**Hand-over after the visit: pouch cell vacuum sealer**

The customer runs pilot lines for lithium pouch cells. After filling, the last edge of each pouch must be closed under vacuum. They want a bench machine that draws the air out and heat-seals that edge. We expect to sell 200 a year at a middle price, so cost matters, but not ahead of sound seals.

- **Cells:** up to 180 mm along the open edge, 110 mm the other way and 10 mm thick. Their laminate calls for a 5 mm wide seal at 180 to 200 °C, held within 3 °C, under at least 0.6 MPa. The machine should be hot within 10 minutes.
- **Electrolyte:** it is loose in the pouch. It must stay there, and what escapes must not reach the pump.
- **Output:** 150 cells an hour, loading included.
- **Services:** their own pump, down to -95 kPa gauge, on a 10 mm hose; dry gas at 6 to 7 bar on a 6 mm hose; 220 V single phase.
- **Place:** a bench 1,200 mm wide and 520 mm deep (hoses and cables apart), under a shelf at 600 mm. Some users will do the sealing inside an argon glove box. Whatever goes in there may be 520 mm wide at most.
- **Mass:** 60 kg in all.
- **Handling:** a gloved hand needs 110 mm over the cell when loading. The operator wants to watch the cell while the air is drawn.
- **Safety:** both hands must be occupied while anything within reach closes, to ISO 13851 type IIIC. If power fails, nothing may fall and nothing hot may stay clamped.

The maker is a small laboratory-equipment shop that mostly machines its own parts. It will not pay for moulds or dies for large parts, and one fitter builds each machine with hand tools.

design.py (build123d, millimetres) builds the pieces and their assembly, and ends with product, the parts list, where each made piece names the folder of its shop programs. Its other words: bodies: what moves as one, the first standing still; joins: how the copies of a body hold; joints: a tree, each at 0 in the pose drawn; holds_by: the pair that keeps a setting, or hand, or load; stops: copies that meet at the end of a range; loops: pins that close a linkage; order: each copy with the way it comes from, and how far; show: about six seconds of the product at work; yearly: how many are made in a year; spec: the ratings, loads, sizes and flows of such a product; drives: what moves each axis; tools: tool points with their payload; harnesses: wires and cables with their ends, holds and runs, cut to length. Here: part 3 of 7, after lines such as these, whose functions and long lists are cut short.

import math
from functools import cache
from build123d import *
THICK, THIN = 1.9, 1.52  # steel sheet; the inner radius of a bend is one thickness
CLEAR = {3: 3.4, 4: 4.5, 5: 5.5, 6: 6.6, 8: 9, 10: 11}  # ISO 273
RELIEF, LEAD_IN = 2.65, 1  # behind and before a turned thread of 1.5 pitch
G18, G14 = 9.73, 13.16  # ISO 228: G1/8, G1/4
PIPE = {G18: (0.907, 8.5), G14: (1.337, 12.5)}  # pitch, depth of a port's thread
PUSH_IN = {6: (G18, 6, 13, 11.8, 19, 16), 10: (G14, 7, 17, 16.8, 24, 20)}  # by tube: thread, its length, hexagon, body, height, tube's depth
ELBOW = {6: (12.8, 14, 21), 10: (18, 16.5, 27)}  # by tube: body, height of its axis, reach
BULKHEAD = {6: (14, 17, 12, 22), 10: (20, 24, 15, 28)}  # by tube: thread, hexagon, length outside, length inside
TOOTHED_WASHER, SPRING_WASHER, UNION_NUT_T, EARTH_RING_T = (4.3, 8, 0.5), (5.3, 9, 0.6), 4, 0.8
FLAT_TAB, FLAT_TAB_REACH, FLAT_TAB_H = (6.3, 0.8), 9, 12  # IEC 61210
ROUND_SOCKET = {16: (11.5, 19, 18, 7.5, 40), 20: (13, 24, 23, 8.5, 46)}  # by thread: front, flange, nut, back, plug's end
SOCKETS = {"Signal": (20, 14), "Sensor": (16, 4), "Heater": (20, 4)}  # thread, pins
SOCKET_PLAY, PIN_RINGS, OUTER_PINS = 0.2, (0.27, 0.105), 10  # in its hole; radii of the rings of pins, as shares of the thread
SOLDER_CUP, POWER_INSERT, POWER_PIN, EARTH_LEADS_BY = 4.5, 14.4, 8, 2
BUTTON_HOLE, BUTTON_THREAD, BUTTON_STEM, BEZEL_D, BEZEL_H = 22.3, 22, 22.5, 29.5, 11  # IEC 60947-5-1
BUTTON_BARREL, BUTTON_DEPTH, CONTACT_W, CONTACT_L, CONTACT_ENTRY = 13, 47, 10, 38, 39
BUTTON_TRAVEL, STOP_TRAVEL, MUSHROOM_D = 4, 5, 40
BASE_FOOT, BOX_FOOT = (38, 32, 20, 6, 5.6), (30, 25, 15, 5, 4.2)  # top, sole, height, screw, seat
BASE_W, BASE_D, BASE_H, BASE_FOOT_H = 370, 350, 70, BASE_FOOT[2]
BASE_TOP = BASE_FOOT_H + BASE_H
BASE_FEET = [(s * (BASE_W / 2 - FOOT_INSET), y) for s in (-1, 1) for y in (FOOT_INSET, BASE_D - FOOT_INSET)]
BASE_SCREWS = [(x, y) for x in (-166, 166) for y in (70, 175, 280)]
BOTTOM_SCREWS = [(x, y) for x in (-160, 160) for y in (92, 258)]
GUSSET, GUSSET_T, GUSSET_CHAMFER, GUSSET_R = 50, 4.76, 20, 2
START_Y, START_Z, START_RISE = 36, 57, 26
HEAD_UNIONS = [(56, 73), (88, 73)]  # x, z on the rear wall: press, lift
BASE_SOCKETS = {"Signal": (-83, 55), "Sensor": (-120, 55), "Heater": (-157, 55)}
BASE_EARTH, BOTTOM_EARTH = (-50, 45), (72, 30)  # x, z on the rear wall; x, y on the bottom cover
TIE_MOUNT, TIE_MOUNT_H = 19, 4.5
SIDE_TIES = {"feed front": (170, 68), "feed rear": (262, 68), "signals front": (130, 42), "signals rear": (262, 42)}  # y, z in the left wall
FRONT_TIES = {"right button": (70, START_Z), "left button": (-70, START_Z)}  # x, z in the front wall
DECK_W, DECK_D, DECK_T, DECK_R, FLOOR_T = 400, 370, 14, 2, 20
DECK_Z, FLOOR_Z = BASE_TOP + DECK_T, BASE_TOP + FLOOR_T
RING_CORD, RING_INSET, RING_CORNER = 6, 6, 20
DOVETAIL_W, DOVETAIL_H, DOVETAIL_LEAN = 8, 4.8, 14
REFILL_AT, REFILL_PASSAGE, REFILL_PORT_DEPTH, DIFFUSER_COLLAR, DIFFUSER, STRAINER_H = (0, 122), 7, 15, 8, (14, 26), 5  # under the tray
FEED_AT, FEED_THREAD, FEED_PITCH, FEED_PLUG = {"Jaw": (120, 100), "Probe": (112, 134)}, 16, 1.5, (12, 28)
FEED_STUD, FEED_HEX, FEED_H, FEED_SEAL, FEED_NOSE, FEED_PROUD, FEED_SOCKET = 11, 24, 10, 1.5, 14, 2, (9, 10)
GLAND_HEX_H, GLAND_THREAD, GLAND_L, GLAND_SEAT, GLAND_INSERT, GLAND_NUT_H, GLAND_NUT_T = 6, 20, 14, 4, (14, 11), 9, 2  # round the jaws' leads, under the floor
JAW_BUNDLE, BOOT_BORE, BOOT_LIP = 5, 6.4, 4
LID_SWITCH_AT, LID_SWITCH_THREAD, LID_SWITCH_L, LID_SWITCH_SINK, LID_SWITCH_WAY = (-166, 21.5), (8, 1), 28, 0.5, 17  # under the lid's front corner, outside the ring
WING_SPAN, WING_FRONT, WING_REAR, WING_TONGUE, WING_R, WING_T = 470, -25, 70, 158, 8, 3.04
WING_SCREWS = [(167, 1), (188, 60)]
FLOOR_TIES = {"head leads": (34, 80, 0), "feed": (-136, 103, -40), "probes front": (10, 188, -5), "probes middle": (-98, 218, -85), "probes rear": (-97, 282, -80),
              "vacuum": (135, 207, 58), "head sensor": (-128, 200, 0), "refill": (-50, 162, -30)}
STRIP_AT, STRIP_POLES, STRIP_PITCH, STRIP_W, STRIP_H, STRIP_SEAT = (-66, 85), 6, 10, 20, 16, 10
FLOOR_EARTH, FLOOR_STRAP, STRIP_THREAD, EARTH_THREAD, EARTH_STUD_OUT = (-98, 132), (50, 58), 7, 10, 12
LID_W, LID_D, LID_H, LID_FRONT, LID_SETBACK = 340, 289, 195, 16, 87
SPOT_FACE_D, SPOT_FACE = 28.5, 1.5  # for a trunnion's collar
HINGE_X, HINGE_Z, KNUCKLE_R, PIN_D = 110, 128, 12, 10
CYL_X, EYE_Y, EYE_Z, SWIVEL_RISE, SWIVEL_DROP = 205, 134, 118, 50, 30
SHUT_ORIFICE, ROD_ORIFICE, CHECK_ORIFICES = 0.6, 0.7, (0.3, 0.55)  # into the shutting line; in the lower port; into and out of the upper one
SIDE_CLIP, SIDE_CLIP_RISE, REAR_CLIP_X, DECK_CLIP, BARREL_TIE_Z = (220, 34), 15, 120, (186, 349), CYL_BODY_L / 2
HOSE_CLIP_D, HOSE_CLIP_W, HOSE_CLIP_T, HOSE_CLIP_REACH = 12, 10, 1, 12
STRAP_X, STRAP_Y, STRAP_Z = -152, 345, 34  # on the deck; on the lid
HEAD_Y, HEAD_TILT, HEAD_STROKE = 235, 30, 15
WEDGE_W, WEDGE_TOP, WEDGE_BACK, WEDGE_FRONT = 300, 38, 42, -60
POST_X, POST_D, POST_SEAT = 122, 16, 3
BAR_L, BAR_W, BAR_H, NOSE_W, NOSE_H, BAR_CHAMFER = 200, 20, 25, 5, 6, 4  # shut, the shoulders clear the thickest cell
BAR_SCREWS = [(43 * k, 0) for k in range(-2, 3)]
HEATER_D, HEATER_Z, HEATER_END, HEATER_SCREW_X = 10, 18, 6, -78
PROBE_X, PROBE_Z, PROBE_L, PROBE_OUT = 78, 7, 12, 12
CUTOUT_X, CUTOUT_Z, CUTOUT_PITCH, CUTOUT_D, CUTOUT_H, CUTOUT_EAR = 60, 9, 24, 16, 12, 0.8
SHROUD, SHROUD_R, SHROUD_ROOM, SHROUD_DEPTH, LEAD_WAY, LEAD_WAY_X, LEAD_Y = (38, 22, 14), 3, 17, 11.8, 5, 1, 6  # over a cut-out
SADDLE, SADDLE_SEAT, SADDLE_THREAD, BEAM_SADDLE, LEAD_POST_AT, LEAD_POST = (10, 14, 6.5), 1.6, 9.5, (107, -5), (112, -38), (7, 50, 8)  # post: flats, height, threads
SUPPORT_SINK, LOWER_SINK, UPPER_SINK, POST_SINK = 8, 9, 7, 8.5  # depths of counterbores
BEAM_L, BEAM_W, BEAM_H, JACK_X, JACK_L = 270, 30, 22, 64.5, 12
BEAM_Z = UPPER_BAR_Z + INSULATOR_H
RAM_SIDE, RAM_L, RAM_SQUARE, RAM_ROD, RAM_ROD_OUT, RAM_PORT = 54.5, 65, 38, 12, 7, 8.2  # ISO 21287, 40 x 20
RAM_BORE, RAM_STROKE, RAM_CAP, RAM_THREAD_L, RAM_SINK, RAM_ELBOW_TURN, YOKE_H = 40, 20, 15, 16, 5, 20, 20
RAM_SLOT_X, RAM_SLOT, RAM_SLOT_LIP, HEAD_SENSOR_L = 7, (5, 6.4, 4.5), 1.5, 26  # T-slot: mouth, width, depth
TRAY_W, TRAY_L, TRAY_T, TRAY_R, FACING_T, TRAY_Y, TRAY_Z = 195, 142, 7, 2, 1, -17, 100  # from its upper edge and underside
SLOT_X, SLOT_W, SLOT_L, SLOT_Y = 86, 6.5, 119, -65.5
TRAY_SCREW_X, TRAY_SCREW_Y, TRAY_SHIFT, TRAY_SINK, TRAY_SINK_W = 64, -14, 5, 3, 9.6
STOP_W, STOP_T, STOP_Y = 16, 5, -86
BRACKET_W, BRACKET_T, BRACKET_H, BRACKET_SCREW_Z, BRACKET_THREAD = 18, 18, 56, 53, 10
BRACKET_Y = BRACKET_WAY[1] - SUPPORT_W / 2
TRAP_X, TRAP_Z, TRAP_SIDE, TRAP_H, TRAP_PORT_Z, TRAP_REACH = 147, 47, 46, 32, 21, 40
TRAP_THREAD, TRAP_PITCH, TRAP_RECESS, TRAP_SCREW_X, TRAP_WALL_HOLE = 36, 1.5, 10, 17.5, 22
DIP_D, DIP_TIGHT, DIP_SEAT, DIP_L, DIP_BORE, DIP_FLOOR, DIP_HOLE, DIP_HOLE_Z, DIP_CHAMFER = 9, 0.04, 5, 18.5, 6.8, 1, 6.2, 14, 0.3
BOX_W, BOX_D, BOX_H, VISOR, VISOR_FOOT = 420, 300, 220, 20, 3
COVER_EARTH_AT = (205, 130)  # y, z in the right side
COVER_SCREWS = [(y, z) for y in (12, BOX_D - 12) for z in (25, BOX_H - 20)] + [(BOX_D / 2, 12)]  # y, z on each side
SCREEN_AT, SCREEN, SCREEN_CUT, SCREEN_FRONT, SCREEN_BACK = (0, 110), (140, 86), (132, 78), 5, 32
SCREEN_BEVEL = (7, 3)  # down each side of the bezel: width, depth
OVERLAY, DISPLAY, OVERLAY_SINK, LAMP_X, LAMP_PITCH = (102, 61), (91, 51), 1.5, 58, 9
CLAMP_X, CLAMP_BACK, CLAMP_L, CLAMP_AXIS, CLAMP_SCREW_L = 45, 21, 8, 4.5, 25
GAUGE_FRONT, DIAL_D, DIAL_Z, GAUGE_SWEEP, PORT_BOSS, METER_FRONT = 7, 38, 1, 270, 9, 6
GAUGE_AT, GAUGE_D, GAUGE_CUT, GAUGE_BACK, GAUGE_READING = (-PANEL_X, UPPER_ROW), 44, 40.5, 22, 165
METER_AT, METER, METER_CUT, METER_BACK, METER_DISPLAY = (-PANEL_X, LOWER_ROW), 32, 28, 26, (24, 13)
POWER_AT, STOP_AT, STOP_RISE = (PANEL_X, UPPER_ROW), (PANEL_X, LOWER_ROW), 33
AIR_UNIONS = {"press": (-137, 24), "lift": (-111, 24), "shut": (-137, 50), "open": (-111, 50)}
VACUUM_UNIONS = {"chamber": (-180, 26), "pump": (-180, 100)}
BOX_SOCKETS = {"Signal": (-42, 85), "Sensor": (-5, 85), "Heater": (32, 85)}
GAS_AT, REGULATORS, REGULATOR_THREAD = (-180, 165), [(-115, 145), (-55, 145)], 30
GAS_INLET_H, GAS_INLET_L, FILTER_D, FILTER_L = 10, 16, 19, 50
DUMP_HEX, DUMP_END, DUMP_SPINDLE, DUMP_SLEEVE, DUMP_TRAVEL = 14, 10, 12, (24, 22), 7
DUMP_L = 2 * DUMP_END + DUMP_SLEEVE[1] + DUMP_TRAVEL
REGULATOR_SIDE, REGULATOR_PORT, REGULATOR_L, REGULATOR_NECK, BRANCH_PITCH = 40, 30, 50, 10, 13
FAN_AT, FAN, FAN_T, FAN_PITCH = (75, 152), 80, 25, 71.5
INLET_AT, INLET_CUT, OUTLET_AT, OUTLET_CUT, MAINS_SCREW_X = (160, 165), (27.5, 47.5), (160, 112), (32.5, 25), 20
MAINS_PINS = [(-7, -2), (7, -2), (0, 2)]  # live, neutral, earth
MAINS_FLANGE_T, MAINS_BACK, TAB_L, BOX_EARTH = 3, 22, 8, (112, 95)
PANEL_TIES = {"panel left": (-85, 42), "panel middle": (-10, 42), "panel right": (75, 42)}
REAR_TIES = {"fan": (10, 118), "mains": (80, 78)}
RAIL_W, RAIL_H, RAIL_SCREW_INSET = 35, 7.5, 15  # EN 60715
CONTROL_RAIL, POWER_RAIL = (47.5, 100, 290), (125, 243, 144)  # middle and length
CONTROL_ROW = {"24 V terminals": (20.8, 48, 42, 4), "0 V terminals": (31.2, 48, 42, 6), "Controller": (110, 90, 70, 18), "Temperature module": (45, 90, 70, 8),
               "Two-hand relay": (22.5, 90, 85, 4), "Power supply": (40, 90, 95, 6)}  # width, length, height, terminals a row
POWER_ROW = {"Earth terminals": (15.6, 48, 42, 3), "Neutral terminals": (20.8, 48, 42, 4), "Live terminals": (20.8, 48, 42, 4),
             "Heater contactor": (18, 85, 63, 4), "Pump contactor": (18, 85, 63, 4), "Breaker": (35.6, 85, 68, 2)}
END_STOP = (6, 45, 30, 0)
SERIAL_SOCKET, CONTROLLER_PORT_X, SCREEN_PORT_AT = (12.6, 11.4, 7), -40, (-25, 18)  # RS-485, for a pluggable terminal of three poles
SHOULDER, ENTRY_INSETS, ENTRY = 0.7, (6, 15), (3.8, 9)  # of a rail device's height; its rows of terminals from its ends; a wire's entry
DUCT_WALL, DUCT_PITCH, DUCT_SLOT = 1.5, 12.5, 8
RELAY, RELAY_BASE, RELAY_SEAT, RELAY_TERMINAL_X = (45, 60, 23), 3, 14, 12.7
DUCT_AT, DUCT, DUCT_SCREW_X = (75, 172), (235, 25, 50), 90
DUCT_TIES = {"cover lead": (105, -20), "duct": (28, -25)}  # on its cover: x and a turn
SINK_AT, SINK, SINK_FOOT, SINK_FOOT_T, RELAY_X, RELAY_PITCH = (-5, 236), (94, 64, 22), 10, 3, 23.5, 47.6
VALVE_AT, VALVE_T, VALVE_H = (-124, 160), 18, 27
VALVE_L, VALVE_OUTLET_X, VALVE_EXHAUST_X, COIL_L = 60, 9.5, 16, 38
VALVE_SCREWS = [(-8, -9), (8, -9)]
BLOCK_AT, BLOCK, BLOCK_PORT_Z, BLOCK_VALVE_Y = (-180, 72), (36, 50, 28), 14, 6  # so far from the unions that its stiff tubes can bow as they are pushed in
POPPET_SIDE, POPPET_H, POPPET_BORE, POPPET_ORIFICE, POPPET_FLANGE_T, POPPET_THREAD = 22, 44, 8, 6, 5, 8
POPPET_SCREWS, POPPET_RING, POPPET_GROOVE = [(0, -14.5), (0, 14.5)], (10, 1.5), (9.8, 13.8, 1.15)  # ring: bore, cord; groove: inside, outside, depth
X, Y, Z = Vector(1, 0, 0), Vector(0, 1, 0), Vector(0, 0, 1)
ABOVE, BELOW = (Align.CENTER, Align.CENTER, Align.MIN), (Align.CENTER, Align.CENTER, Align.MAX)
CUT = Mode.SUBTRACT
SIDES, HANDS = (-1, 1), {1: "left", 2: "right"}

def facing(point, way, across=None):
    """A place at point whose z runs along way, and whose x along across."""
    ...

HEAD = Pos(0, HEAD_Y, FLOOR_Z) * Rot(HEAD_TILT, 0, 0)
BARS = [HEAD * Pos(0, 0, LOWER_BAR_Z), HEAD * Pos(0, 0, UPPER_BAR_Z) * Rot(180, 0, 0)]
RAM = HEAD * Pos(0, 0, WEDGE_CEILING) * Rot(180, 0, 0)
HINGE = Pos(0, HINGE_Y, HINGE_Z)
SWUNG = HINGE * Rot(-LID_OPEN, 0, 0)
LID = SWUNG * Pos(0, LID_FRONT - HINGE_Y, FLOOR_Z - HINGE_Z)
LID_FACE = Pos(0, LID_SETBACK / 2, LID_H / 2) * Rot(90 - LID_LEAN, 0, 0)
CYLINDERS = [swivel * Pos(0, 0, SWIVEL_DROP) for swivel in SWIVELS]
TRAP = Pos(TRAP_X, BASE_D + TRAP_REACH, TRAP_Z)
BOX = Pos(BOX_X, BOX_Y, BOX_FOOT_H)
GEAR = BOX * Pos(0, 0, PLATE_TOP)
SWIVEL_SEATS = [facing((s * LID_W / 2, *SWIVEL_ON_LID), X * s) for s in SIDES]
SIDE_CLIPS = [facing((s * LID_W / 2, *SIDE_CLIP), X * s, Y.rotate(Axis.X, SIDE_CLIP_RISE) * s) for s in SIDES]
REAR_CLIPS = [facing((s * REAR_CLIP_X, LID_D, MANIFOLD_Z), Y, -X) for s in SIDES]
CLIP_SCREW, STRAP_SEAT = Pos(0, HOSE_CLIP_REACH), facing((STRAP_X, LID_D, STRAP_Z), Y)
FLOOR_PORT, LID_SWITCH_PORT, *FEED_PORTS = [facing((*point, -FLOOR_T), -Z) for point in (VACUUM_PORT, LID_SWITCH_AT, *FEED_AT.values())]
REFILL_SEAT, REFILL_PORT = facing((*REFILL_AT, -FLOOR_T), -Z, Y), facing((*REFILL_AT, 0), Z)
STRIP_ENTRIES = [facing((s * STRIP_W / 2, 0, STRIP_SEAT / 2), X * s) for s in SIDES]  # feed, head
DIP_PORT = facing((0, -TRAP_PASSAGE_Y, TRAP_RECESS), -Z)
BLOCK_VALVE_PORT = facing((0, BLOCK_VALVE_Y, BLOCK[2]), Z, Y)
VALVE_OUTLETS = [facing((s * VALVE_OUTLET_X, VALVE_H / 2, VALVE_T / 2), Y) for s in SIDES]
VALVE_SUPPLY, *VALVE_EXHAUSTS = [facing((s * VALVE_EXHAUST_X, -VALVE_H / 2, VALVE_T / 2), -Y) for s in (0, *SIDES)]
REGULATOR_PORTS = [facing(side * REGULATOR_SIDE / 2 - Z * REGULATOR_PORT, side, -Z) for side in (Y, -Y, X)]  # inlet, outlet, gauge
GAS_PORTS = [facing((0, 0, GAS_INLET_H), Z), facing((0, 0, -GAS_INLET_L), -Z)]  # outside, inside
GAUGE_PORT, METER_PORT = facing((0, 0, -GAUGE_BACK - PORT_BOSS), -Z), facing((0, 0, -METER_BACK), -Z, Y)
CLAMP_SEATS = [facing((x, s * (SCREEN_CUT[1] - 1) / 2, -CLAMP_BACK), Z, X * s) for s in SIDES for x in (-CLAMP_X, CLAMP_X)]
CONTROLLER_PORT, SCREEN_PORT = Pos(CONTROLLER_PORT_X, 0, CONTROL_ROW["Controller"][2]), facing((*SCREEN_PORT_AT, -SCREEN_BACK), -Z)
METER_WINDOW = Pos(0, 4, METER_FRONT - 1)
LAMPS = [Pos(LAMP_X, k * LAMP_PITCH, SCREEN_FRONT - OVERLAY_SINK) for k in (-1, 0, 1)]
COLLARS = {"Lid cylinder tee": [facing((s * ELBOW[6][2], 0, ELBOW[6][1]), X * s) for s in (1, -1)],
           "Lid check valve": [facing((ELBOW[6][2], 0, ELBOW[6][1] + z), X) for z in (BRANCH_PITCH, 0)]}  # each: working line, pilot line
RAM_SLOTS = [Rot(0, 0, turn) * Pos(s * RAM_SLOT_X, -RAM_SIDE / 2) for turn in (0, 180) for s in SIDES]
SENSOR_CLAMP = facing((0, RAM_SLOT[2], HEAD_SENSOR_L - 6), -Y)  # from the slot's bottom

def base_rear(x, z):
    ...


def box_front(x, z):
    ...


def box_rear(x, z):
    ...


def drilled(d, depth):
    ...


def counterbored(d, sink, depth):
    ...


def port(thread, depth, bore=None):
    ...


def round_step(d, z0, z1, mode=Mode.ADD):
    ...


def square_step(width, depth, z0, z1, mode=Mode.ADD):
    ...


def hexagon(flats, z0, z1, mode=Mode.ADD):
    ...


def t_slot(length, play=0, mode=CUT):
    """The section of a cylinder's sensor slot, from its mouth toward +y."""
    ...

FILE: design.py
# Bought: heaters and sensors

def make_heater():
    """From the mouth of its bore; the leads leave its head at a right angle."""
    with BuildPart() as heater:
        round_step(HEATER_D - 0.04, -BAR_L, 0)
        round_step(HEATER_D + 1, 0, HEATER_END)
    return heater.part


def make_thermocouple():
    with BuildPart() as probe:
        round_step(6, -PROBE_L, 0)
        hexagon(10, 0, 4)
        round_step(4.5, 4, PROBE_OUT)
    return probe.part


def make_cut_out():
    with BuildPart() as switch:
        with BuildSketch():
            SlotCenterToCenter(CUTOUT_PITCH, 8)
            with GridLocations(CUTOUT_PITCH, 0, 2, 1):
                Circle(CLEAR[3] / 2, mode=CUT)
        extrude(amount=CUTOUT_EAR)
        round_step(CUTOUT_D, 0, CUTOUT_H)
        with Locations((CUTOUT_D / 4 + 1, LEAD_Y - 0.2)):
            square_step(CUTOUT_D / 2 - 2, LEAD_WAY - 1.4, CUTOUT_H - 8, CUTOUT_H)  # the potting over the welded leads
    return switch.part


def make_lid_switch():
    """From its sensing face."""
    with BuildPart() as switch:
        round_step(LID_SWITCH_THREAD[0], 0, LID_SWITCH_L)
        chamfer(switch.edges().filter_by(GeomType.CIRCLE), 0.5)
    return switch.part


def make_head_sensor():
    with BuildPart() as sensor:
        t_slot(HEAD_SENSOR_L, 0.1, Mode.ADD)
        with Locations(SENSOR_CLAMP):
            round_step(3, 0, RAM_SLOT[2], CUT)
    return sensor.part


# Bought: fittings and valves

def tube_socket(tube):
    """The release collar and the tube's seat of a push-in fitting, down from its mouth."""
    round_step(tube + 2, -3, 0)
    round_step(tube + 4, -1.4, 0)
    drilled(tube + 0.2, PUSH_IN[tube][5])


@cache
def make_fitting(tube):
    thread, stud, flats, body, height, _ = PUSH_IN[tube]
    with BuildPart() as fitting:
        round_step(thread, -stud, 0)
        hexagon(flats, 0, 7)
        round_step(body, 7, height - 2.5)
        with Locations((0, 0, height)):
            tube_socket(tube)
        Hole(0.35 * tube)
    return fitting.part


@cache
def make_elbow(tube, branches=1):
    """The tubes leave toward +x."""
    thread, stud, flats = PUSH_IN[tube][:3]
    body, height, reach = ELBOW[tube]
    rows = [BRANCH_PITCH * (k - (branches - 1) / 2) for k in range(branches)]
    with BuildPart() as elbow:
        square_step(body + 0.4, body + 0.4 + 2 * rows[-1], 5, height + body / 2 + 0.2)
        fillet(elbow.edges().group_by(Axis.X)[0].filter_by_position(Axis.Z, 6, 2 * height), body / 3)
        hexagon(flats, 0, 5)
        round_step(thread, -stud, 0)
        with Locations(*[facing((reach, y, height), X) for y in rows]):
            round_step(body, -reach, -2.5)
            tube_socket(tube)
            drilled(0.7 * tube, reach)
        square_step(0.8 * tube, 0.8 * tube + 2 * rows[-1], height - 0.4 * tube, height + 0.4 * tube, CUT)
        round_step(0.7 * tube, -stud, height, CUT)
    return elbow.part


@cache
def make_bulkhead(tube):
    thread, flats, outside, inside = BULKHEAD[tube]
    with BuildPart() as union:
        hexagon(flats, 0, 5)
        round_step(thread, 2.5 - inside, outside - 2.5)
        with Locations(facing((0, 0, outside), Z), facing((0, 0, -inside), -Z)):
            tube_socket(tube)
        Hole(0.35 * tube)
    return union.part


def make_lid_check_valve():
    """In a cylinder's upper port. It meters the lifting gas both ways, and lets it out only while the shutting line presses on its pilot. It is drawn open."""
    thread, stud, flats = PUSH_IN[6][:3]
    body, _, reach = ELBOW[6]
    line, pilot = COLLARS["Lid check valve"]
    height = line.position.Z
    with BuildPart() as valve:
        round_step(thread, -stud, 0)
        hexagon(flats, 0, 5)
        round_step(body + 2, 5, height + body / 2 + 0.5)
        round_step(5, height, height + body / 2 + 3.5)  # release button
        with Locations(line, pilot):
            round_step(body, -reach, -2.5)
            tube_socket(6)
        with Locations(line):
            drilled(4.2, reach)
        round_step(5, -stud, height + 3, CUT)
    return valve.part


def make_tee():
    """The tubes leave toward +x and -x. The orifice lies behind them."""
    thread, stud, flats = PUSH_IN[6][:3]
    body, height, reach = ELBOW[6]
    with BuildPart() as tee:
        round_step(thread, -stud, 0)
        hexagon(flats, 0, 5)
        round_step(body - 1, 5, height)
        with Locations(*COLLARS["Lid cylinder tee"]):
            round_step(body, -reach, -2.5)
            tube_socket(6)
            drilled(4.6, reach)
        round_step(4.2, 1 - stud, height, CUT)
        round_step(ROD_ORIFICE, -stud, 0, CUT)
    return tee.part


def make_gas_inlet():
    thread, flats = BULKHEAD[6][:2]
    with BuildPart() as inlet:
        hexagon(flats, 0, GAS_INLET_H)
        round_step(thread, -GAS_INLET_L, 0)
        with Locations(*GAS_PORTS):
            port(G18, GAS_INLET_L, 5)
    return inlet.part


def make_dump_valve():
    with BuildPart() as body:
        round_step(G18, -6, 0)
        hexagon(DUMP_HEX, 0, DUMP_END)
        round_step(DUMP_SPINDLE, 0, DUMP_L)
        hexagon(DUMP_HEX, DUMP_L - DUMP_END, DUMP_L)
        with Locations((0, 0, DUMP_L)):
            port(G18, DUMP_L + 6, 5)
    return body.part


def make_dump_valve_sleeve():
    """Pulled back, it shuts the supply off and vents the machine."""
    d, length = DUMP_SLEEVE
    with BuildPart() as sleeve:
        round_step(d, 0, length)
        chamfer(sleeve.edges().filter_by(GeomType.CIRCLE), 1.5)
        Hole(DUMP_SPINDLE / 2 + 0.05)
    return sleeve.part


def make_gas_filter():
    with BuildPart() as body:
        round_step(G18, -6, 0)
        hexagon(FILTER_D, 0, 8)
        round_step(FILTER_D - 0.5, 8, FILTER_L - 8)
        hexagon(FILTER_D, FILTER_L - 8, FILTER_L)
        with Locations((0, 0, FILTER_L)):
            port(G18, FILTER_L + 6, 5)
    return body.part


def make_silencer(throttled):
    with BuildPart() as silencer:
        round_step(G18, -6, 0)
        hexagon(12, 0, 5)
        round_step(11, 5, 16)
        if throttled:
            round_step(4, 16, 24)  # throttle screw
        round_step(5, -6, 14, CUT)
    return silencer.part


def make_port_plug():
    with BuildPart() as plug:
        round_step(G18, -6, 0)
        round_step(14, 0, 3)
        hexagon(5, -1, 3, CUT)
    return plug.part


def make_air_valve():
    """Lying on its side: outlets toward +y, supply and exhausts toward -y."""
    with BuildPart() as body:
        Box(VALVE_L, VALVE_H, VALVE_T, align=ABOVE)
        fillet(body.edges().filter_by(Axis.X), 1)
        with Locations(*VALVE_SCREWS):
            Hole(CLEAR[3] / 2)
        with Locations(*VALVE_OUTLETS, VALVE_SUPPLY, *VALVE_EXHAUSTS):
            drilled(G18, PIPE[G18][1])
    return body.part


def make_coil(width, height, cores=1):
    with BuildPart() as coil:
        square_step(width, height, 0, COIL_L - 4)
        fillet(coil.edges().filter_by(Axis.Z), 2)
        with GridLocations(width / cores, 0, cores, 1):
            round_step(12, 0, COIL_L)
    return coil.part


def make_vacuum_valve(rests_open):
    """From its flange, which is screwed flat onto its port over an O-ring."""
    inside, outside, depth = POPPET_GROOVE
    with BuildPart() as body:
        square_step(POPPET_SIDE, POPPET_SIDE, 0, POPPET_H)
        chamfer(body.edges().filter_by(Axis.Z), 1)
        square_step(POPPET_SIDE, BLOCK[0], 0, POPPET_FLANGE_T)
        with Locations(*POPPET_SCREWS):
            round_step(CLEAR[3], 0, POPPET_FLANGE_T, CUT)
        round_step(outside, 0, depth, CUT)
        round_step(inside, 0, depth)
        round_step(POPPET_BORE, 0, POPPET_H / 2 - 1, CUT)
        with Locations((0, 0, POPPET_H)):
            port(G14, POPPET_H / 2 - 1, POPPET_BORE)
        if rests_open:
            Hole(POPPET_ORIFICE / 2)
    return body.part


def make_refill_diffuser():
    """Its porous cap spreads the gas that comes in, and its solid collar keeps what is spilt out of the port."""
    (thread, stud, flats), (d, height) = PUSH_IN[10][:3], DIFFUSER
    with BuildPart() as diffuser:
        round_step(thread, -stud, 0)
        hexagon(flats, 0, DIFFUSER_COLLAR)
        round_step(d, DIFFUSER_COLLAR, height)
        fillet(diffuser.edges().group_by(Axis.Z)[-1], 2)
        round_step(POPPET_BORE, -stud, height - 3, CUT)
    return diffuser.part


def make_refill_strainer():
    thread, stud, flats = PUSH_IN[10][:3]
    with BuildPart() as strainer:
        round_step(thread, -stud, 0)
        hexagon(flats, 0, STRAINER_H)
        Hole(POPPET_BORE / 2 + 1)
    return strainer.part


def make_regulator():
    """From the shoulder behind the panel."""
    with BuildPart() as body:
        square_step(REGULATOR_SIDE, REGULATOR_SIDE, -REGULATOR_L, 0)
        fillet(body.edges().filter_by(Axis.Z), 6)
        round_step(REGULATOR_THREAD, 0, REGULATOR_NECK)
        round_step(16.1, 0, REGULATOR_NECK, CUT)
        round_step(20.2, 0, 2.2, CUT)
        with Locations(*REGULATOR_PORTS):
            drilled(G18, PIPE[G18][1])
    return body.part


def make_regulator_knob():
    with BuildPart() as knob:
        round_step(28, REGULATOR_NECK, REGULATOR_NECK + 24)
        fillet(knob.edges().group_by(Axis.Z)[-1], 2)
        with PolarLocations(15, 10):
            round_step(4, REGULATOR_NECK + 6, REGULATOR_NECK + 24, CUT)
        round_step(16, 0.1, REGULATOR_NECK)
        round_step(20, 0.1, 2.1)
    return knob.part


# Bought: buttons and instruments, each from the panel's front

@cache
def make_button_body():
    with BuildPart() as body:
        round_step(BEZEL_D, 0, BEZEL_H)
        chamfer(body.edges().group_by(Axis.Z)[-1], 2)
        round_step(BUTTON_THREAD, -BUTTON_BARREL, 0)
        round_step(BUTTON_STEM + 0.3, 1, BEZEL_H, CUT)
    return body.part


@cache
def make_button_nut():
    with BuildPart() as nut:
        round_step(28, 0, 5)
        with PolarLocations(14, 8):
            round_step(2, 0, 5, CUT)
        Hole(BUTTON_THREAD / 2)
    return nut.part


@cache
def make_contact_blocks(count):
    with BuildPart() as blocks:
        square_step(BEZEL_D, BEZEL_D, -BUTTON_BARREL - 6, -BUTTON_BARREL)
        with GridLocations(CONTACT_W, 0, count, 1):
            square_step(CONTACT_W - 0.3, CONTACT_L, -BUTTON_DEPTH, -BUTTON_BARREL - 6)
        with GridLocations(CONTACT_W, CONTACT_L, count, 2):
            square_step(4.5, 12, -CONTACT_ENTRY - 2.2, -CONTACT_ENTRY + 2.2, CUT)
        with GridLocations(CONTACT_W, CONTACT_L - 10, count, 2):
            round_step(6.5, -BUTTON_DEPTH, 2 - BUTTON_DEPTH, CUT)  # terminal screws
    return blocks.part


def make_start_cap():
    with BuildPart() as cap:
        with BuildSketch(Plane.XZ):
            with BuildLine():
                Polyline((0, START_RISE), (0, START_RISE - 10), (MUSHROOM_D / 2, START_RISE - 10), (MUSHROOM_D / 2, START_RISE - 4))
                TangentArc((0, START_RISE), (MUSHROOM_D / 2, START_RISE - 4), tangent=(1, 0))
            make_face()
        revolve(axis=Axis.Z)
        round_step(BUTTON_STEM, 1 + BUTTON_TRAVEL, START_RISE - 10)
    return cap.part


def make_power_cap():
    with BuildPart() as cap:
        round_step(BUTTON_STEM, 1 + BUTTON_TRAVEL, BEZEL_H + 1)
        fillet(cap.edges().group_by(Axis.Z)[-1], 1)
    return cap.part


def make_stop_cap():
    with BuildPart() as cap:
        round_step(MUSHROOM_D, BEZEL_H + STOP_TRAVEL + 3, STOP_RISE)
        fillet(cap.edges().group_by(Axis.Z)[-1], 5)
        with PolarLocations(MUSHROOM_D / 2 + 1, 18):
            round_step(3.4, BEZEL_H, STOP_RISE, CUT)  # grip for the twist that releases it
        round_step(BUTTON_STEM, 1 + STOP_TRAVEL, STOP_RISE)
    return cap.part


def make_touch_panel():
    with BuildPart() as case:
        with BuildSketch():
            RectangleRounded(*SCREEN, 3)
        extrude(amount=SCREEN_FRONT)
        chamfer(case.edges().group_by(Axis.Z)[-1], 2)
        with BuildSketch(Plane.XZ):
            with Locations((SCREEN[0] / 2, SCREEN_FRONT)):
                Polygon((0, 0), (-SCREEN_BEVEL[0], 0), (0, -SCREEN_BEVEL[1]), align=None)
            mirror(about=Plane.YZ)
        extrude(amount=SCREEN[1] / 2, both=True, mode=CUT)
        square_step(*OVERLAY, SCREEN_FRONT - OVERLAY_SINK, SCREEN_FRONT, CUT)
        with Locations(*LAMPS):
            round_step(3, 0, OVERLAY_SINK, CUT)
        square_step(SCREEN_CUT[0] - 1, SCREEN_CUT[1] - 1, -SCREEN_BACK, 0)
        with Locations(SCREEN_PORT):
            Box(*SERIAL_SOCKET, align=BELOW, mode=CUT)
        with Locations(*CLAMP_SEATS):
            square_step(5.2, 8, 0, CLAMP_L, CUT)
            square_step(10.2, 8.2, CLAMP_L, 2 * CLAMP_L + 1, CUT)
            with Locations((0, -3)):
                square_step(10.2, 2.2, 0, CLAMP_L, CUT)
    return case.part


def make_pane(width, height, t, window=None):
    with BuildPart() as pane:
        square_step(width, height, 0, t)
        if window:
            square_step(*window, 0, t, CUT)
    return pane.part


def make_disc(d, t):
    with BuildPart() as disc:
        round_step(d, 0, t)
    return disc.part


def make_panel_clamp():
    """Hooks into the case's side; its screw bears on the back of the panel."""
    with BuildPart() as clamp:
        square_step(5, 6, 0, CLAMP_L)
        with Locations((0, -3)):
            square_step(10, 2, 0, CLAMP_L)
        with Locations((0, CLAMP_AXIS)):
            square_step(12, 2 * CLAMP_AXIS, 0, CLAMP_L)
            Hole(2)
    return clamp.part


def make_gauge_case():
    with BuildPart() as case:
        round_step(GAUGE_D, 0, GAUGE_FRONT)
        fillet(case.edges().group_by(Axis.Z)[-1], 2)
        round_step(GAUGE_CUT - 0.5, -GAUGE_BACK, 0)
        round_step(15, -GAUGE_BACK - PORT_BOSS, 0)
        round_step(DIAL_D, DIAL_Z, GAUGE_FRONT, CUT)
        round_step(2.1, DIAL_Z - 5, DIAL_Z, CUT)
        round_step(4.2, DIAL_Z - 5, DIAL_Z - 3.9, CUT)
        with Locations(GAUGE_PORT):
            drilled(G18, PIPE[G18][1])
    return case.part


def make_gauge_dial():
    with BuildPart() as dial:
        round_step(DIAL_D, 0, 1)
        Hole(1.5)
        for count, length, width in ((11, 4.5, 0.9), (21, 2.5, 0.5)):
            with PolarLocations(DIAL_D / 2 - 1.5 - length / 2, count, 90 - GAUGE_SWEEP / 2, GAUGE_SWEEP, endpoint=True):
                square_step(length, width, 0.6, 1, CUT)
    return dial.part


def make_gauge_pointer():
    with BuildPart() as pointer:
        with BuildSketch(Plane.XY.offset(2)):
            Polygon((-6, -1.2), (15, -0.3), (15, 0.3), (-6, 1.2), align=None)
            Circle(2.5)
        extrude(amount=0.5)
        round_step(2, -5, 2)
        round_step(4, -5, -4)
    return pointer.part


def make_gauge_bracket():
    with BuildPart() as bracket:
        square_step(GAUGE_D + 2, 20, -GAUGE_BACK - 1.5, -THIN)
        square_step(GAUGE_D - 1, 20, -GAUGE_BACK, -THIN, CUT)
        Hole(7.6)
    return bracket.part


def make_vacuum_meter():
    with BuildPart() as case:
        with BuildSketch():
            RectangleRounded(METER, METER, 1.5)
        extrude(amount=METER_FRONT)
        chamfer(case.edges().group_by(Axis.Z)[-1], 0.8)
        with Locations(METER_WINDOW):
            square_step(*METER_DISPLAY, 0, 1, CUT)
        with Locations((0, -9)):
            with GridLocations(8.5, 0, 3, 1):
                square_step(6, 4, METER_FRONT, METER_FRONT + 1)  # keys
        square_step(METER_CUT - 0.4, METER_CUT - 0.4, -METER_BACK, 0)
        with Locations(METER_PORT):
            drilled(G18, PIPE[G18][1])
    return case.part


# Bought: connectors and switchgear

def pin_circle(thread, pins):
    """The outer ring fills first."""
    outer = min(pins, OUTER_PINS)
    return [Vector(share * thread, 0).rotate(Axis.Z, 360 * (k + 0.5) / count) for share, count in zip(PIN_RINGS, (outer, pins - outer)) for k in range(count)]


def make_round_socket(thread, pins):
    """From the back of the panel, its mouth toward +z."""
    front, flange, _, back, _ = ROUND_SOCKET[thread]
    with BuildPart() as socket:
        round_step(thread, -back, front)
        round_step(flange, -2.5, 0)
        round_step(thread - 2.8, 1, front, CUT)
        with Locations(*pin_circle(thread, pins)):
            round_step(2, -back - SOLDER_CUP, -back)
    return socket.part

def make_round_plug(thread):
    front, flange, _, _, end = ROUND_SOCKET[thread]
    with BuildPart() as plug:
        round_step(thread + 1, front, end - 10)
        chamfer(plug.edges().group_by(Axis.Z)[-1], 2)
        round_step(flange, 4.5, front + 3)
        round_step(thread, 4.5, front, CUT)
        round_step(thread - 3.1, 1, end)
    return plug.part


def power_pins(root, toward):
    """The heaters' pins. The last is the earth, which makes first and breaks last."""
    *live, earthed = pin_circle(*SOCKETS["Heater"])
    for places, length in ((live, POWER_PIN), ([earthed], POWER_PIN + EARTH_LEADS_BY)):
        with Locations(*places):
            round_step(2, root, root + toward * length)


def make_power_socket(live):
    """The side that is live when unplugged has sleeves sunk in an insulator; the other has the pins."""
    thread, pins = SOCKETS["Heater"]
    front, shell = ROUND_SOCKET[thread][0], make_round_socket(thread, pins)
    with BuildPart() as socket:
        add(shell)
        if live:
            round_step(POWER_INSERT, 1, front - 0.2)
            with Locations(*pin_circle(thread, pins)):
                round_step(2.2, 1, front, CUT)
        else:
            power_pins(1, 1)
    return socket.part


def make_power_plug(live):
    thread, pins = SOCKETS["Heater"]
    front, shell = ROUND_SOCKET[thread][0], make_round_plug(thread)
    with BuildPart() as plug:
        add(shell)
        if live:
            with Locations(*pin_circle(thread, pins)):
                round_step(2.2, 1, front, CUT)
        else:
            round_step(POWER_INSERT + 0.3, 1, front, CUT)
            power_pins(front, -1)
    return plug.part


def make_feedthrough():
    """Screws into the floor from below. Its solid contacts are sealed in, and its mouth stands clear of what is spilt."""
    mouth = FEED_SEAL + FLOOR_T + FEED_PROUD
    with BuildPart() as socket:
        hexagon(FEED_HEX, 0, FEED_H)
        round_step(FEED_THREAD, -FEED_STUD, -RELIEF)
        chamfer(socket.edges().sort_by(Axis.Z)[0], LEAD_IN)
        round_step(FEED_NOSE, -mouth, 0)
        with Locations(facing((0, 0, -mouth), -Z)):
            drilled(*FEED_SOCKET)
    return socket.part


def make_feed_plug():
    """From its socket's mouth, with the boot that grips the leads."""
    d, height = FEED_PLUG
    with BuildPart() as plug:
        round_step(FEED_SOCKET[0], -FEED_SOCKET[1], 0)
        round_step(d, 0, height / 2)
        with Locations((0, 0, height / 2)):
            Cone(d / 2, d / 3, height / 2, align=ABOVE)
    return plug.part


def make_jaw_gland():
    """Screws into the floor from below, so that the outside air presses its insert into the seat. Its mouth stands clear of what is spilt."""
    with BuildPart() as gland:
        hexagon(FEED_HEX, 0, GLAND_HEX_H)
        round_step(GLAND_THREAD, 0, GLAND_L)
        round_step(FEED_THREAD, -FEED_STUD, -RELIEF)
        chamfer(gland.edges().sort_by(Axis.Z)[0], LEAD_IN)
        round_step(FEED_NOSE, -FEED_SEAL - FLOOR_T - FEED_PROUD, 0)
        round_step(GLAND_INSERT[0], GLAND_SEAT, GLAND_L, CUT)
        Hole(FEED_SOCKET[0] / 2)
    return gland.part


def make_jaw_gland_insert():
    d, length = GLAND_INSERT
    with BuildPart() as insert:
        round_step(d, 0, length)
        Hole(JAW_BUNDLE / 2)
    return insert.part


def make_jaw_gland_nut():
    """From the face that presses the insert."""
    with BuildPart() as nut:
        hexagon(FEED_HEX, GLAND_NUT_T - GLAND_NUT_H, GLAND_NUT_T)
        drilled(GLAND_THREAD, GLAND_NUT_H)
        Hole(FEED_SOCKET[0] / 2)
    return nut.part


def make_jaw_gland_boot():
    """Plugs the gland's mouth against what is spilt; its lip grips the bundle."""
    shell = make_feed_plug()
    with BuildPart() as boot:
        add(shell)
        Hole(JAW_BUNDLE / 2)
        round_step(BOOT_BORE, -FEED_SOCKET[1], FEED_PLUG[1] - BOOT_LIP, CUT)
    return boot.part


def make_mains_connector(cut, switched):
    """An IEC 60320 inlet under its fuse drawer and switch, or a plain outlet."""
    width, height = cut
    with BuildPart() as body:
        with BuildSketch():
            RectangleRounded(width + 4, height + 4, 2)
            SlotCenterToCenter(2 * MAINS_SCREW_X, 10)
            with GridLocations(2 * MAINS_SCREW_X, 0, 2, 1):
                Circle(CLEAR[3] / 2, mode=CUT)
        extrude(amount=MAINS_FLANGE_T)
        with BuildSketch():
            RectangleRounded(width - 0.4, height - 0.4, 1.5)
        extrude(amount=-THIN)
        square_step(26.5, height - 1.5, -MAINS_BACK, 0)
        with Locations((0, 12 - height / 2)):
            square_step(24.5, 16.5, -13, MAINS_FLANGE_T, CUT)
            if not switched:
                square_step(22.5, 14.5, -13, MAINS_FLANGE_T)
            with Locations(*MAINS_PINS):
                square_step(2, 4, -13, 0 if switched else MAINS_FLANGE_T, Mode.ADD if switched else CUT)
                square_step(0.8, 4.8, -MAINS_BACK - TAB_L, -MAINS_BACK)
        if switched:
            with Locations((0, 2)):
                square_step(24, 7, 0, MAINS_FLANGE_T + 1)
            with Locations((0, 15)):
                square_step(19, 13, 0, MAINS_FLANGE_T + 4)
    return body.part


def make_fan_frame():
    with BuildPart() as frame:
        with BuildSketch():
            RectangleRounded(FAN, FAN, 4)
            Circle(FAN / 2 - 2, mode=CUT)
            with GridLocations(FAN_PITCH, FAN_PITCH, 2, 2):
                Circle(CLEAR[4] / 2, mode=CUT)
        extrude(amount=FAN_T)
        square_step(FAN - 2, 4, 0, 3)
        square_step(4, FAN - 2, 0, 3)
        round_step(32, 0, 3)
        round_step(8, 0, 15)
        round_step(11, 13, 15)
    return frame.part


def make_fan_rotor():
    with BuildPart() as rotor:
        with PolarLocations(25, 7):
            with Locations(Pos(0, 0, 13.5) * Rot(50, 0, 0)):
                Box(22, 20, 1.2)
        round_step(32, 4, FAN_T - 2)
        round_step(8.1, 4, 15, CUT)
        round_step(11.2, 12.9, 15.1, CUT)
    return rotor.part


def make_rail(length):
    with BuildPart() as rail:
        square_step(length, 27, 0, RAIL_H)
        square_step(length, RAIL_W, RAIL_H - 1, RAIL_H)
        square_step(length, 25, 1, RAIL_H, CUT)
        with GridLocations(length - 2 * RAIL_SCREW_INSET, 0, 2, 1):
            Hole(CLEAR[4] / 2)
    return rail.part


@cache
def make_rail_device(width, length, height, ways):
    """From the rail's face. Wires go in from above, in a row on each shoulder."""
    with BuildPart() as case:
        square_step(width, length, -5, SHOULDER * height)
        square_step(width, length / 2, 0, height)
        square_step(width, RAIL_W + 0.1, -1.05, 0, CUT)
        square_step(width, RAIL_W - 3, -5, 0, CUT)
        if ways:
            with Locations((0, 0, SHOULDER * height)):
                with GridLocations(width / ways, length - 2 * ENTRY_INSETS[0], ways, 2):
                    drilled(*ENTRY)
    return case.part


def make_rail_terminals(width, length, height, ways):
    body = make_rail_device(width, length, height, ways)
    with BuildPart() as block:
        add(body)
        with GridLocations(width / ways, 0, ways - 1, 1):
            square_step(0.4, length, SHOULDER * height - 1, height, CUT)
        square_step(width - 1, 3, height - 5, height + 1)  # bridge
    return block.part


def make_rail_module(width, length, height, ways):
    """With a lamp over each terminal, and vents."""
    body = make_rail_device(width, length, height, ways)
    with BuildPart() as module:
        add(body)
        with GridLocations(width / ways, length / 2 - 10, ways, 2):
            square_step(2, 2, height - 0.6, height, CUT)
        with GridLocations(width / ways, length, ways, 2):
            square_step(2, 3, 8, SHOULDER * height - 14, CUT)
        square_step(width - 6, length / 5, height - 0.6, height, CUT)
    return module.part


def make_controller():
    body = make_rail_module(*CONTROL_ROW["Controller"])
    with BuildPart() as controller:
        add(body)
        with Locations(CONTROLLER_PORT):
            Box(*SERIAL_SOCKET, align=BELOW, mode=CUT)
    return controller.part


def make_two_hand_relay():
    """A second row on each shoulder gives every start button three terminals."""
    width, length, height, ways = CONTROL_ROW["Two-hand relay"]
    body = make_rail_module(width, length, height, ways)
    with BuildPart() as relay:
        add(body)
        with Locations((0, 0, SHOULDER * height)):
            with GridLocations(width / ways, length - 2 * ENTRY_INSETS[1], ways, 2):
                drilled(*ENTRY)
    return relay.part


def make_rail_switch(width, length, height, ways, toggle=False):
    """A contactor with its flag's window, or a breaker with its toggle."""
    body = make_rail_device(width, length, height, ways)
    with BuildPart() as switch:
        add(body)
        square_step(width - 6, 16 if toggle else 5, height - 2, height, CUT)
        if toggle:
            with Locations(Pos(0, 0, height - 6) * Rot(-30, 0, 0)):
                Cylinder(7, width - 8, rotation=(0, 90, 0))
                square_step(width - 8, 4, 0, 15)
    return switch.part


def make_terminal_strip():
    """From its seat, the poles along y."""
    with BuildPart() as strip:
        square_step(STRIP_W / 2, (STRIP_POLES - 1) * STRIP_PITCH, 0, STRIP_SEAT)
        with GridLocations(0, STRIP_PITCH, 1, STRIP_POLES):
            square_step(STRIP_W, STRIP_PITCH - 3, 0, STRIP_SEAT)
            with GridLocations(STRIP_W / 2, 0, 2, 1):
                round_step(6, STRIP_SEAT, STRIP_H)
                round_step(4.2, STRIP_SEAT + 2, STRIP_H, CUT)  # terminal screws
            with Locations(*STRIP_ENTRIES):
                drilled(4.4, 5)
        with GridLocations(0, 4 * STRIP_PITCH, 1, 2):
            Hole(CLEAR[3] / 2)
    return strip.part


def make_tie_mount():
    with BuildPart() as mount:
        square_step(TIE_MOUNT, TIE_MOUNT, 0, 1.5)
        square_step(9, 7, 0, TIE_MOUNT_H)
        square_step(4.5, 7, 1.5, 3.2, CUT)
    return mount.part


def make_tie_saddle():
    """The leads run along y."""
    width, _, height = SADDLE
    with BuildPart() as saddle:
        Box(*SADDLE, align=ABOVE)
        with Locations((0, 0, height)):
            counterbored(4, height - SADDLE_SEAT, height)
        square_step(width, 3, height - 2.5, height - 1.2, CUT)
    return saddle.part


def make_hose_clip():
    """The hoses run along x."""
    with BuildPart() as clip:
        with BuildSketch(Plane.YZ):
            Rectangle(HOSE_CLIP_REACH + HOSE_CLIP_W / 2, 2 * HOSE_CLIP_T, align=Align.MIN)
            with Locations((0, HOSE_CLIP_D / 2 + HOSE_CLIP_T)):
                Circle(HOSE_CLIP_D / 2 + HOSE_CLIP_T)
                Circle(HOSE_CLIP_D / 2, mode=CUT)
        extrude(amount=HOSE_CLIP_W / 2, both=True)
        fillet(clip.edges().filter_by(Axis.Z).group_by(Axis.Y)[-1], 4)
        with Locations(CLIP_SCREW):
            Hole(CLEAR[4] / 2)
    return clip.part


def make_earth_tab():
    width, t = FLAT_TAB
    with BuildPart() as tab:
        with BuildSketch(Plane.XZ):
            with Locations((FLAT_TAB_REACH + t / 2, 0)):
                Rectangle(FLAT_TAB_REACH, t, align=(Align.MAX, Align.MIN))
                Rectangle(t, FLAT_TAB_H, align=(Align.MAX, Align.MIN))
        extrude(amount=width / 2, both=True)
        round_step(TOOTHED_WASHER[1], 0, t)
        Hole(TOOTHED_WASHER[0] / 2)
    return tab.part


def make_duct():
    length, width, height = DUCT
    with BuildPart() as duct:
        square_step(length, width, 0, height)
        square_step(length, width - 2 * DUCT_WALL, DUCT_WALL, height, CUT)
        with GridLocations(DUCT_PITCH, 0, int(length / DUCT_PITCH), 1):
            square_step(DUCT_SLOT, width, 10, height, CUT)
        with GridLocations(2 * DUCT_SCREW_X, 0, 2, 1):
            Hole(CLEAR[4] / 2)
    return duct.part


def make_duct_cover():
    length, width, _ = DUCT
    with BuildPart() as cover:
        square_step(length, width + 2 * DUCT_WALL, -4, DUCT_WALL)
        square_step(length, width, -4, 0, CUT)
    return cover.part


def make_solid_state_relay():
    width, length, height = RELAY
    with BuildPart() as relay:
        square_step(width, length, 0, height)
        fillet(relay.edges().filter_by(Axis.Z), 2)
        with GridLocations(0, length - 11, 1, 2):
            square_step(10, 11, RELAY_BASE, height, CUT)
        with GridLocations(2 * RELAY_TERMINAL_X, length - 11, 2, 2):
            square_step(11, 11, RELAY_SEAT, height, CUT)
        with GridLocations(2 * RELAY_TERMINAL_X, RELAY_PITCH, 2, 2):
            round_step(7, RELAY_SEAT, RELAY_SEAT + 4)  # terminal screws
        with GridLocations(0, RELAY_PITCH, 1, 2):
            Hole(CLEAR[4] / 2)
    return relay.part


# Where the copies stand

def on(places, *offsets):
    """Each offset on each place."""
    places = places if isinstance(places, list) else [places]
    return [place * offset for place in places for offset in offsets]


def at(points, z):
    return [Pos(x, y, z) for x, y in points]


def under(points, z):
    return [facing((x, y, z), -Z) for x, y in points]


def behind(t):
    return facing((0, 0, -t), -Z)


def on_bars(x, z, side):
    """A place on the front (-1) or the rear (1) of each sealing bar."""
    return [bar * facing((x, s * BAR_W / 2, z), Y * s) for bar, s in zip(BARS, (side, -side))]


def row(rail, widths):
    """Places of devices that stand side by side about the middle of a rail."""
    left = rail[0] - sum(widths) / 2
    return [GEAR * Pos(left + sum(widths[:k]) + width / 2, rail[1], RAIL_H) for k, width in enumerate(widths)]


PANE = LID * LID_FACE
HINGE_BLOCKS = on(HINGE, *[Pos(s * HINGE_X) for s in SIDES])
LUGS = on(SWUNG, *[Pos(s * HINGE_X) for s in SIDES])
BRACKETS = [CYLINDERS[0] * Rot(0, 0, 180), CYLINDERS[1]]
EYE_AXES = [facing((s * CYL_X, EYE_Y, EYE_Z), X * s) for s in SIDES]
POSTS = [(s * POST_X, 0) for s in SIDES]
HEAD_SENSOR = RAM * RAM_SLOTS[3] * Pos(0, 0, (RAM_L - RAM_STROKE - HEAD_SENSOR_L) / 2 + HEAD_STROKE)  # its screw faces the bottom cover
JACK_PADS = on(HEAD, *at([(s * JACK_X, 0) for s in SIDES], BEAM_Z))
GUARD = HEAD * facing((0, -BEAM_W / 2, BEAM_Z), -Y)
CUT_OUTS = on_bars(CUTOUT_X, CUTOUT_Z, 1)
LOWER_WASHERS, UPPER_WASHERS = on(HEAD, *under(BAR_SCREWS, WEDGE_TOP + LOWER_SINK)), on(HEAD, *at(BAR_SCREWS, BEAM_Z + BEAM_H - UPPER_SINK))
TRAY_BRACKETS = on(HEAD, *at([(s * TRAY_SCREW_X, BRACKET_Y) for s in SIDES], TRAY_Z))
BRACKET_WASHERS = on(TRAY_BRACKETS, facing((0, -BRACKET_T, BRACKET_SCREW_Z - TRAY_Z), -Y))
TRAY_SCREWS = [(s * TRAY_SCREW_X, TRAY_SCREW_Y) for s in SIDES]
STOP_SCREWS = [(s * SLOT_X, STOP_Y) for s in SIDES]
FLOOR = Pos(0, 0, FLOOR_Z)
FEEDS = dict(zip(FEED_AT, on(FLOOR, *FEED_PORTS)))
GLAND = FEEDS["Jaw"] * Pos(0, 0, FEED_SEAL)
SADDLES = on(HEAD, Pos(*LEAD_POST_AT, WEDGE_TOP + LEAD_POST[1]), *under([BEAM_SADDLE], BEAM_Z))
TRUNNIONS = on(on(LID, *SWIVEL_SEATS), Pos(0, 0, -SPOT_FACE))
STARTS = [facing((s * BASE_W / 2, START_Y, START_Z), X * s, -Z * s) for s in SIDES]
POWER, STOP, TOUCH, GAUGE, VACUUM_METER = [box_front(*p) for p in (POWER_AT, STOP_AT, SCREEN_AT, GAUGE_AT, METER_AT)]
BASE_UNIONS = [base_rear(*p) for p in HEAD_UNIONS]
BOX_UNIONS = [box_rear(*p) for p in AIR_UNIONS.values()]
GAS = box_rear(*GAS_AT)
DUMP, FILTER = on(GAS, *GAS_PORTS)
WIDE_UNIONS = [box_rear(*p) for p in VACUUM_UNIONS.values()]
WALLS = {kind: [(base_rear(*BASE_SOCKETS[kind]), THICK), (box_rear(*BOX_SOCKETS[kind]), THIN)] for kind in SOCKETS}
CONNECTORS = {"Signal": WALLS["Signal"], "Sensor": WALLS["Sensor"], "Heater inlet": WALLS["Heater"][:1], "Heater outlet": WALLS["Heater"][1:]}
EARTHS = [base_rear(*BASE_EARTH) * behind(THICK), box_rear(*BOX_EARTH) * behind(THIN), *under([FLOOR_EARTH], BASE_TOP)]
COVER_EARTHS = [BOX * facing((BOX_W / 2 - THIN, *COVER_EARTH_AT), -X, -Z), facing((*BOTTOM_EARTH, BASE_FOOT_H), Z, -X)]
STRAP = [Pos(STRAP_X, STRAP_Y, DECK_Z), LID * STRAP_SEAT, *under([FLOOR_STRAP], BASE_TOP)]
HOSE_CLIPS = [*on(LID, *SIDE_CLIPS, *REAR_CLIPS), facing((*DECK_CLIP, DECK_Z), Z, -X)]
KNOBS = [box_rear(*p) * Pos(0, 0, -THIN) for p in REGULATORS]
MAINS = [box_rear(*INLET_AT), box_rear(*OUTLET_AT)]
MAINS_SCREWS = on(MAINS, *[Pos(s * MAINS_SCREW_X) for s in SIDES])
FAN_SEAT = box_rear(*FAN_AT) * behind(THIN)
FAN_SCREWS = on(box_rear(*FAN_AT), *[Pos(s * FAN_PITCH / 2, t * FAN_PITCH / 2) for s in SIDES for t in SIDES])
AIR_VALVES = [GEAR * Pos(*VALVE_AT, k * VALVE_T) for k in range(2)]  # head, lid
VACUUM_BLOCK = GEAR * Pos(*BLOCK_AT)
POPPETS = [VACUUM_BLOCK * BLOCK_VALVE_PORT, FLOOR * REFILL_SEAT]  # vacuum, refill
AIR_COILS, POPPET_COILS = on(AIR_VALVES, facing((VALVE_L / 2, 0, VALVE_T / 2), X)), on(POPPETS, facing((POPPET_SIDE / 2, 0, POPPET_H / 2), X))
HEAT_SINK = GEAR * Pos(*SINK_AT)
RELAYS = on(HEAT_SINK, *at([(s * RELAY_X, 0) for s in SIDES], SINK[2]))
CONTROLS = row(CONTROL_RAIL, [END_STOP[0], *[size[0] for size in CONTROL_ROW.values()], END_STOP[0]])
POWERS = row(POWER_RAIL, [END_STOP[0], *[size[0] for size in POWER_ROW.values()], END_STOP[0]])
COVER_SEATS = on(BOX, *[facing((s * BOX_W / 2, y, z), X * s) for s in SIDES for y, z in COVER_SCREWS])
TIES = {  # by the piece that they stick to; the bundle runs along a tie's x
    "Floor plate": {name: Pos(x, y, BASE_TOP) * Rot(180, 0, -turn) for name, (x, y, turn) in FLOOR_TIES.items()},
    "Base housing": {**{name: facing((THICK - BASE_W / 2, y, z), X) for name, (y, z) in SIDE_TIES.items()},
                     **{name: facing((x, THICK, z), Y) for name, (x, z) in FRONT_TIES.items()}},
    "Chassis": {**{name: box_front(*point) * behind(THIN) for name, point in PANEL_TIES.items()},
                **{name: box_rear(*point) * behind(THIN) for name, point in REAR_TIES.items()}},
    "Duct cover": {name: GEAR * Pos(x, DUCT_AT[1], DUCT[2] + DUCT_WALL) * Rot(0, 0, turn) for name, (x, turn) in DUCT_TIES.items()},
}
TIE_PLACES = {name: place for places in TIES.values() for name, place in places.items()}

PLACES = {
    # Base
    "Base housing": [Pos()],
    "Foot gusset": [facing((s * (BASE_W / 2 - 2 * THICK), BASE_D / 2 + t * (BASE_D / 2 - THICK), BASE_FOOT_H + THICK + GUSSET_T / 2), Z * s * t, -X * s) for s in SIDES for t in SIDES],
    "Bottom cover": [Pos(0, 0, BASE_FOOT_H - THIN)],
    "Base screw": under(BASE_SCREWS, BASE_TOP - THICK),
    "Bottom cover nut": at(BOTTOM_SCREWS, BASE_FOOT_H + THICK),
    "Bottom cover screw": under(BOTTOM_SCREWS, BASE_FOOT_H - THIN),
    "Base foot": at(BASE_FEET, BASE_FOOT_H),
    "Base foot screw": under(BASE_FEET, BASE_FOOT_H - BASE_FOOT[4]),
    "Start button": STARTS,
    "Start button cap": STARTS,
    "Start button nut": on(STARTS, behind(THICK)),
    "Start button contacts": STARTS,
    "Tie mount": list(TIE_PLACES.values()),
    "Trap head": [TRAP],
    "Trap gasket": [TRAP * Pos(0, 0, TRAP_RECESS)],
    "Dip tube": [TRAP * DIP_PORT * behind(DIP_SEAT)],
    "Trap cup": [TRAP],
    "Trap screw": [base_rear(TRAP_X + s * TRAP_SCREW_X, TRAP_Z + TRAP_PORT_Z) * behind(THICK) for s in SIDES],
    # Floor
    "Floor plate": [FLOOR],
    "Chamber ring": [Pos(0, LID_FRONT + LID_D / 2, FLOOR_Z - DOVETAIL_H + RING_CORD / 2)],
    "Wing": [Pos(0, 0, DECK_Z + WING_T) * Rot(0, 180, 0), Pos(0, 0, DECK_Z)],
    "Wing plate screw": at([(s * x, y) for s in SIDES for x, y in WING_SCREWS], DECK_Z + WING_T),
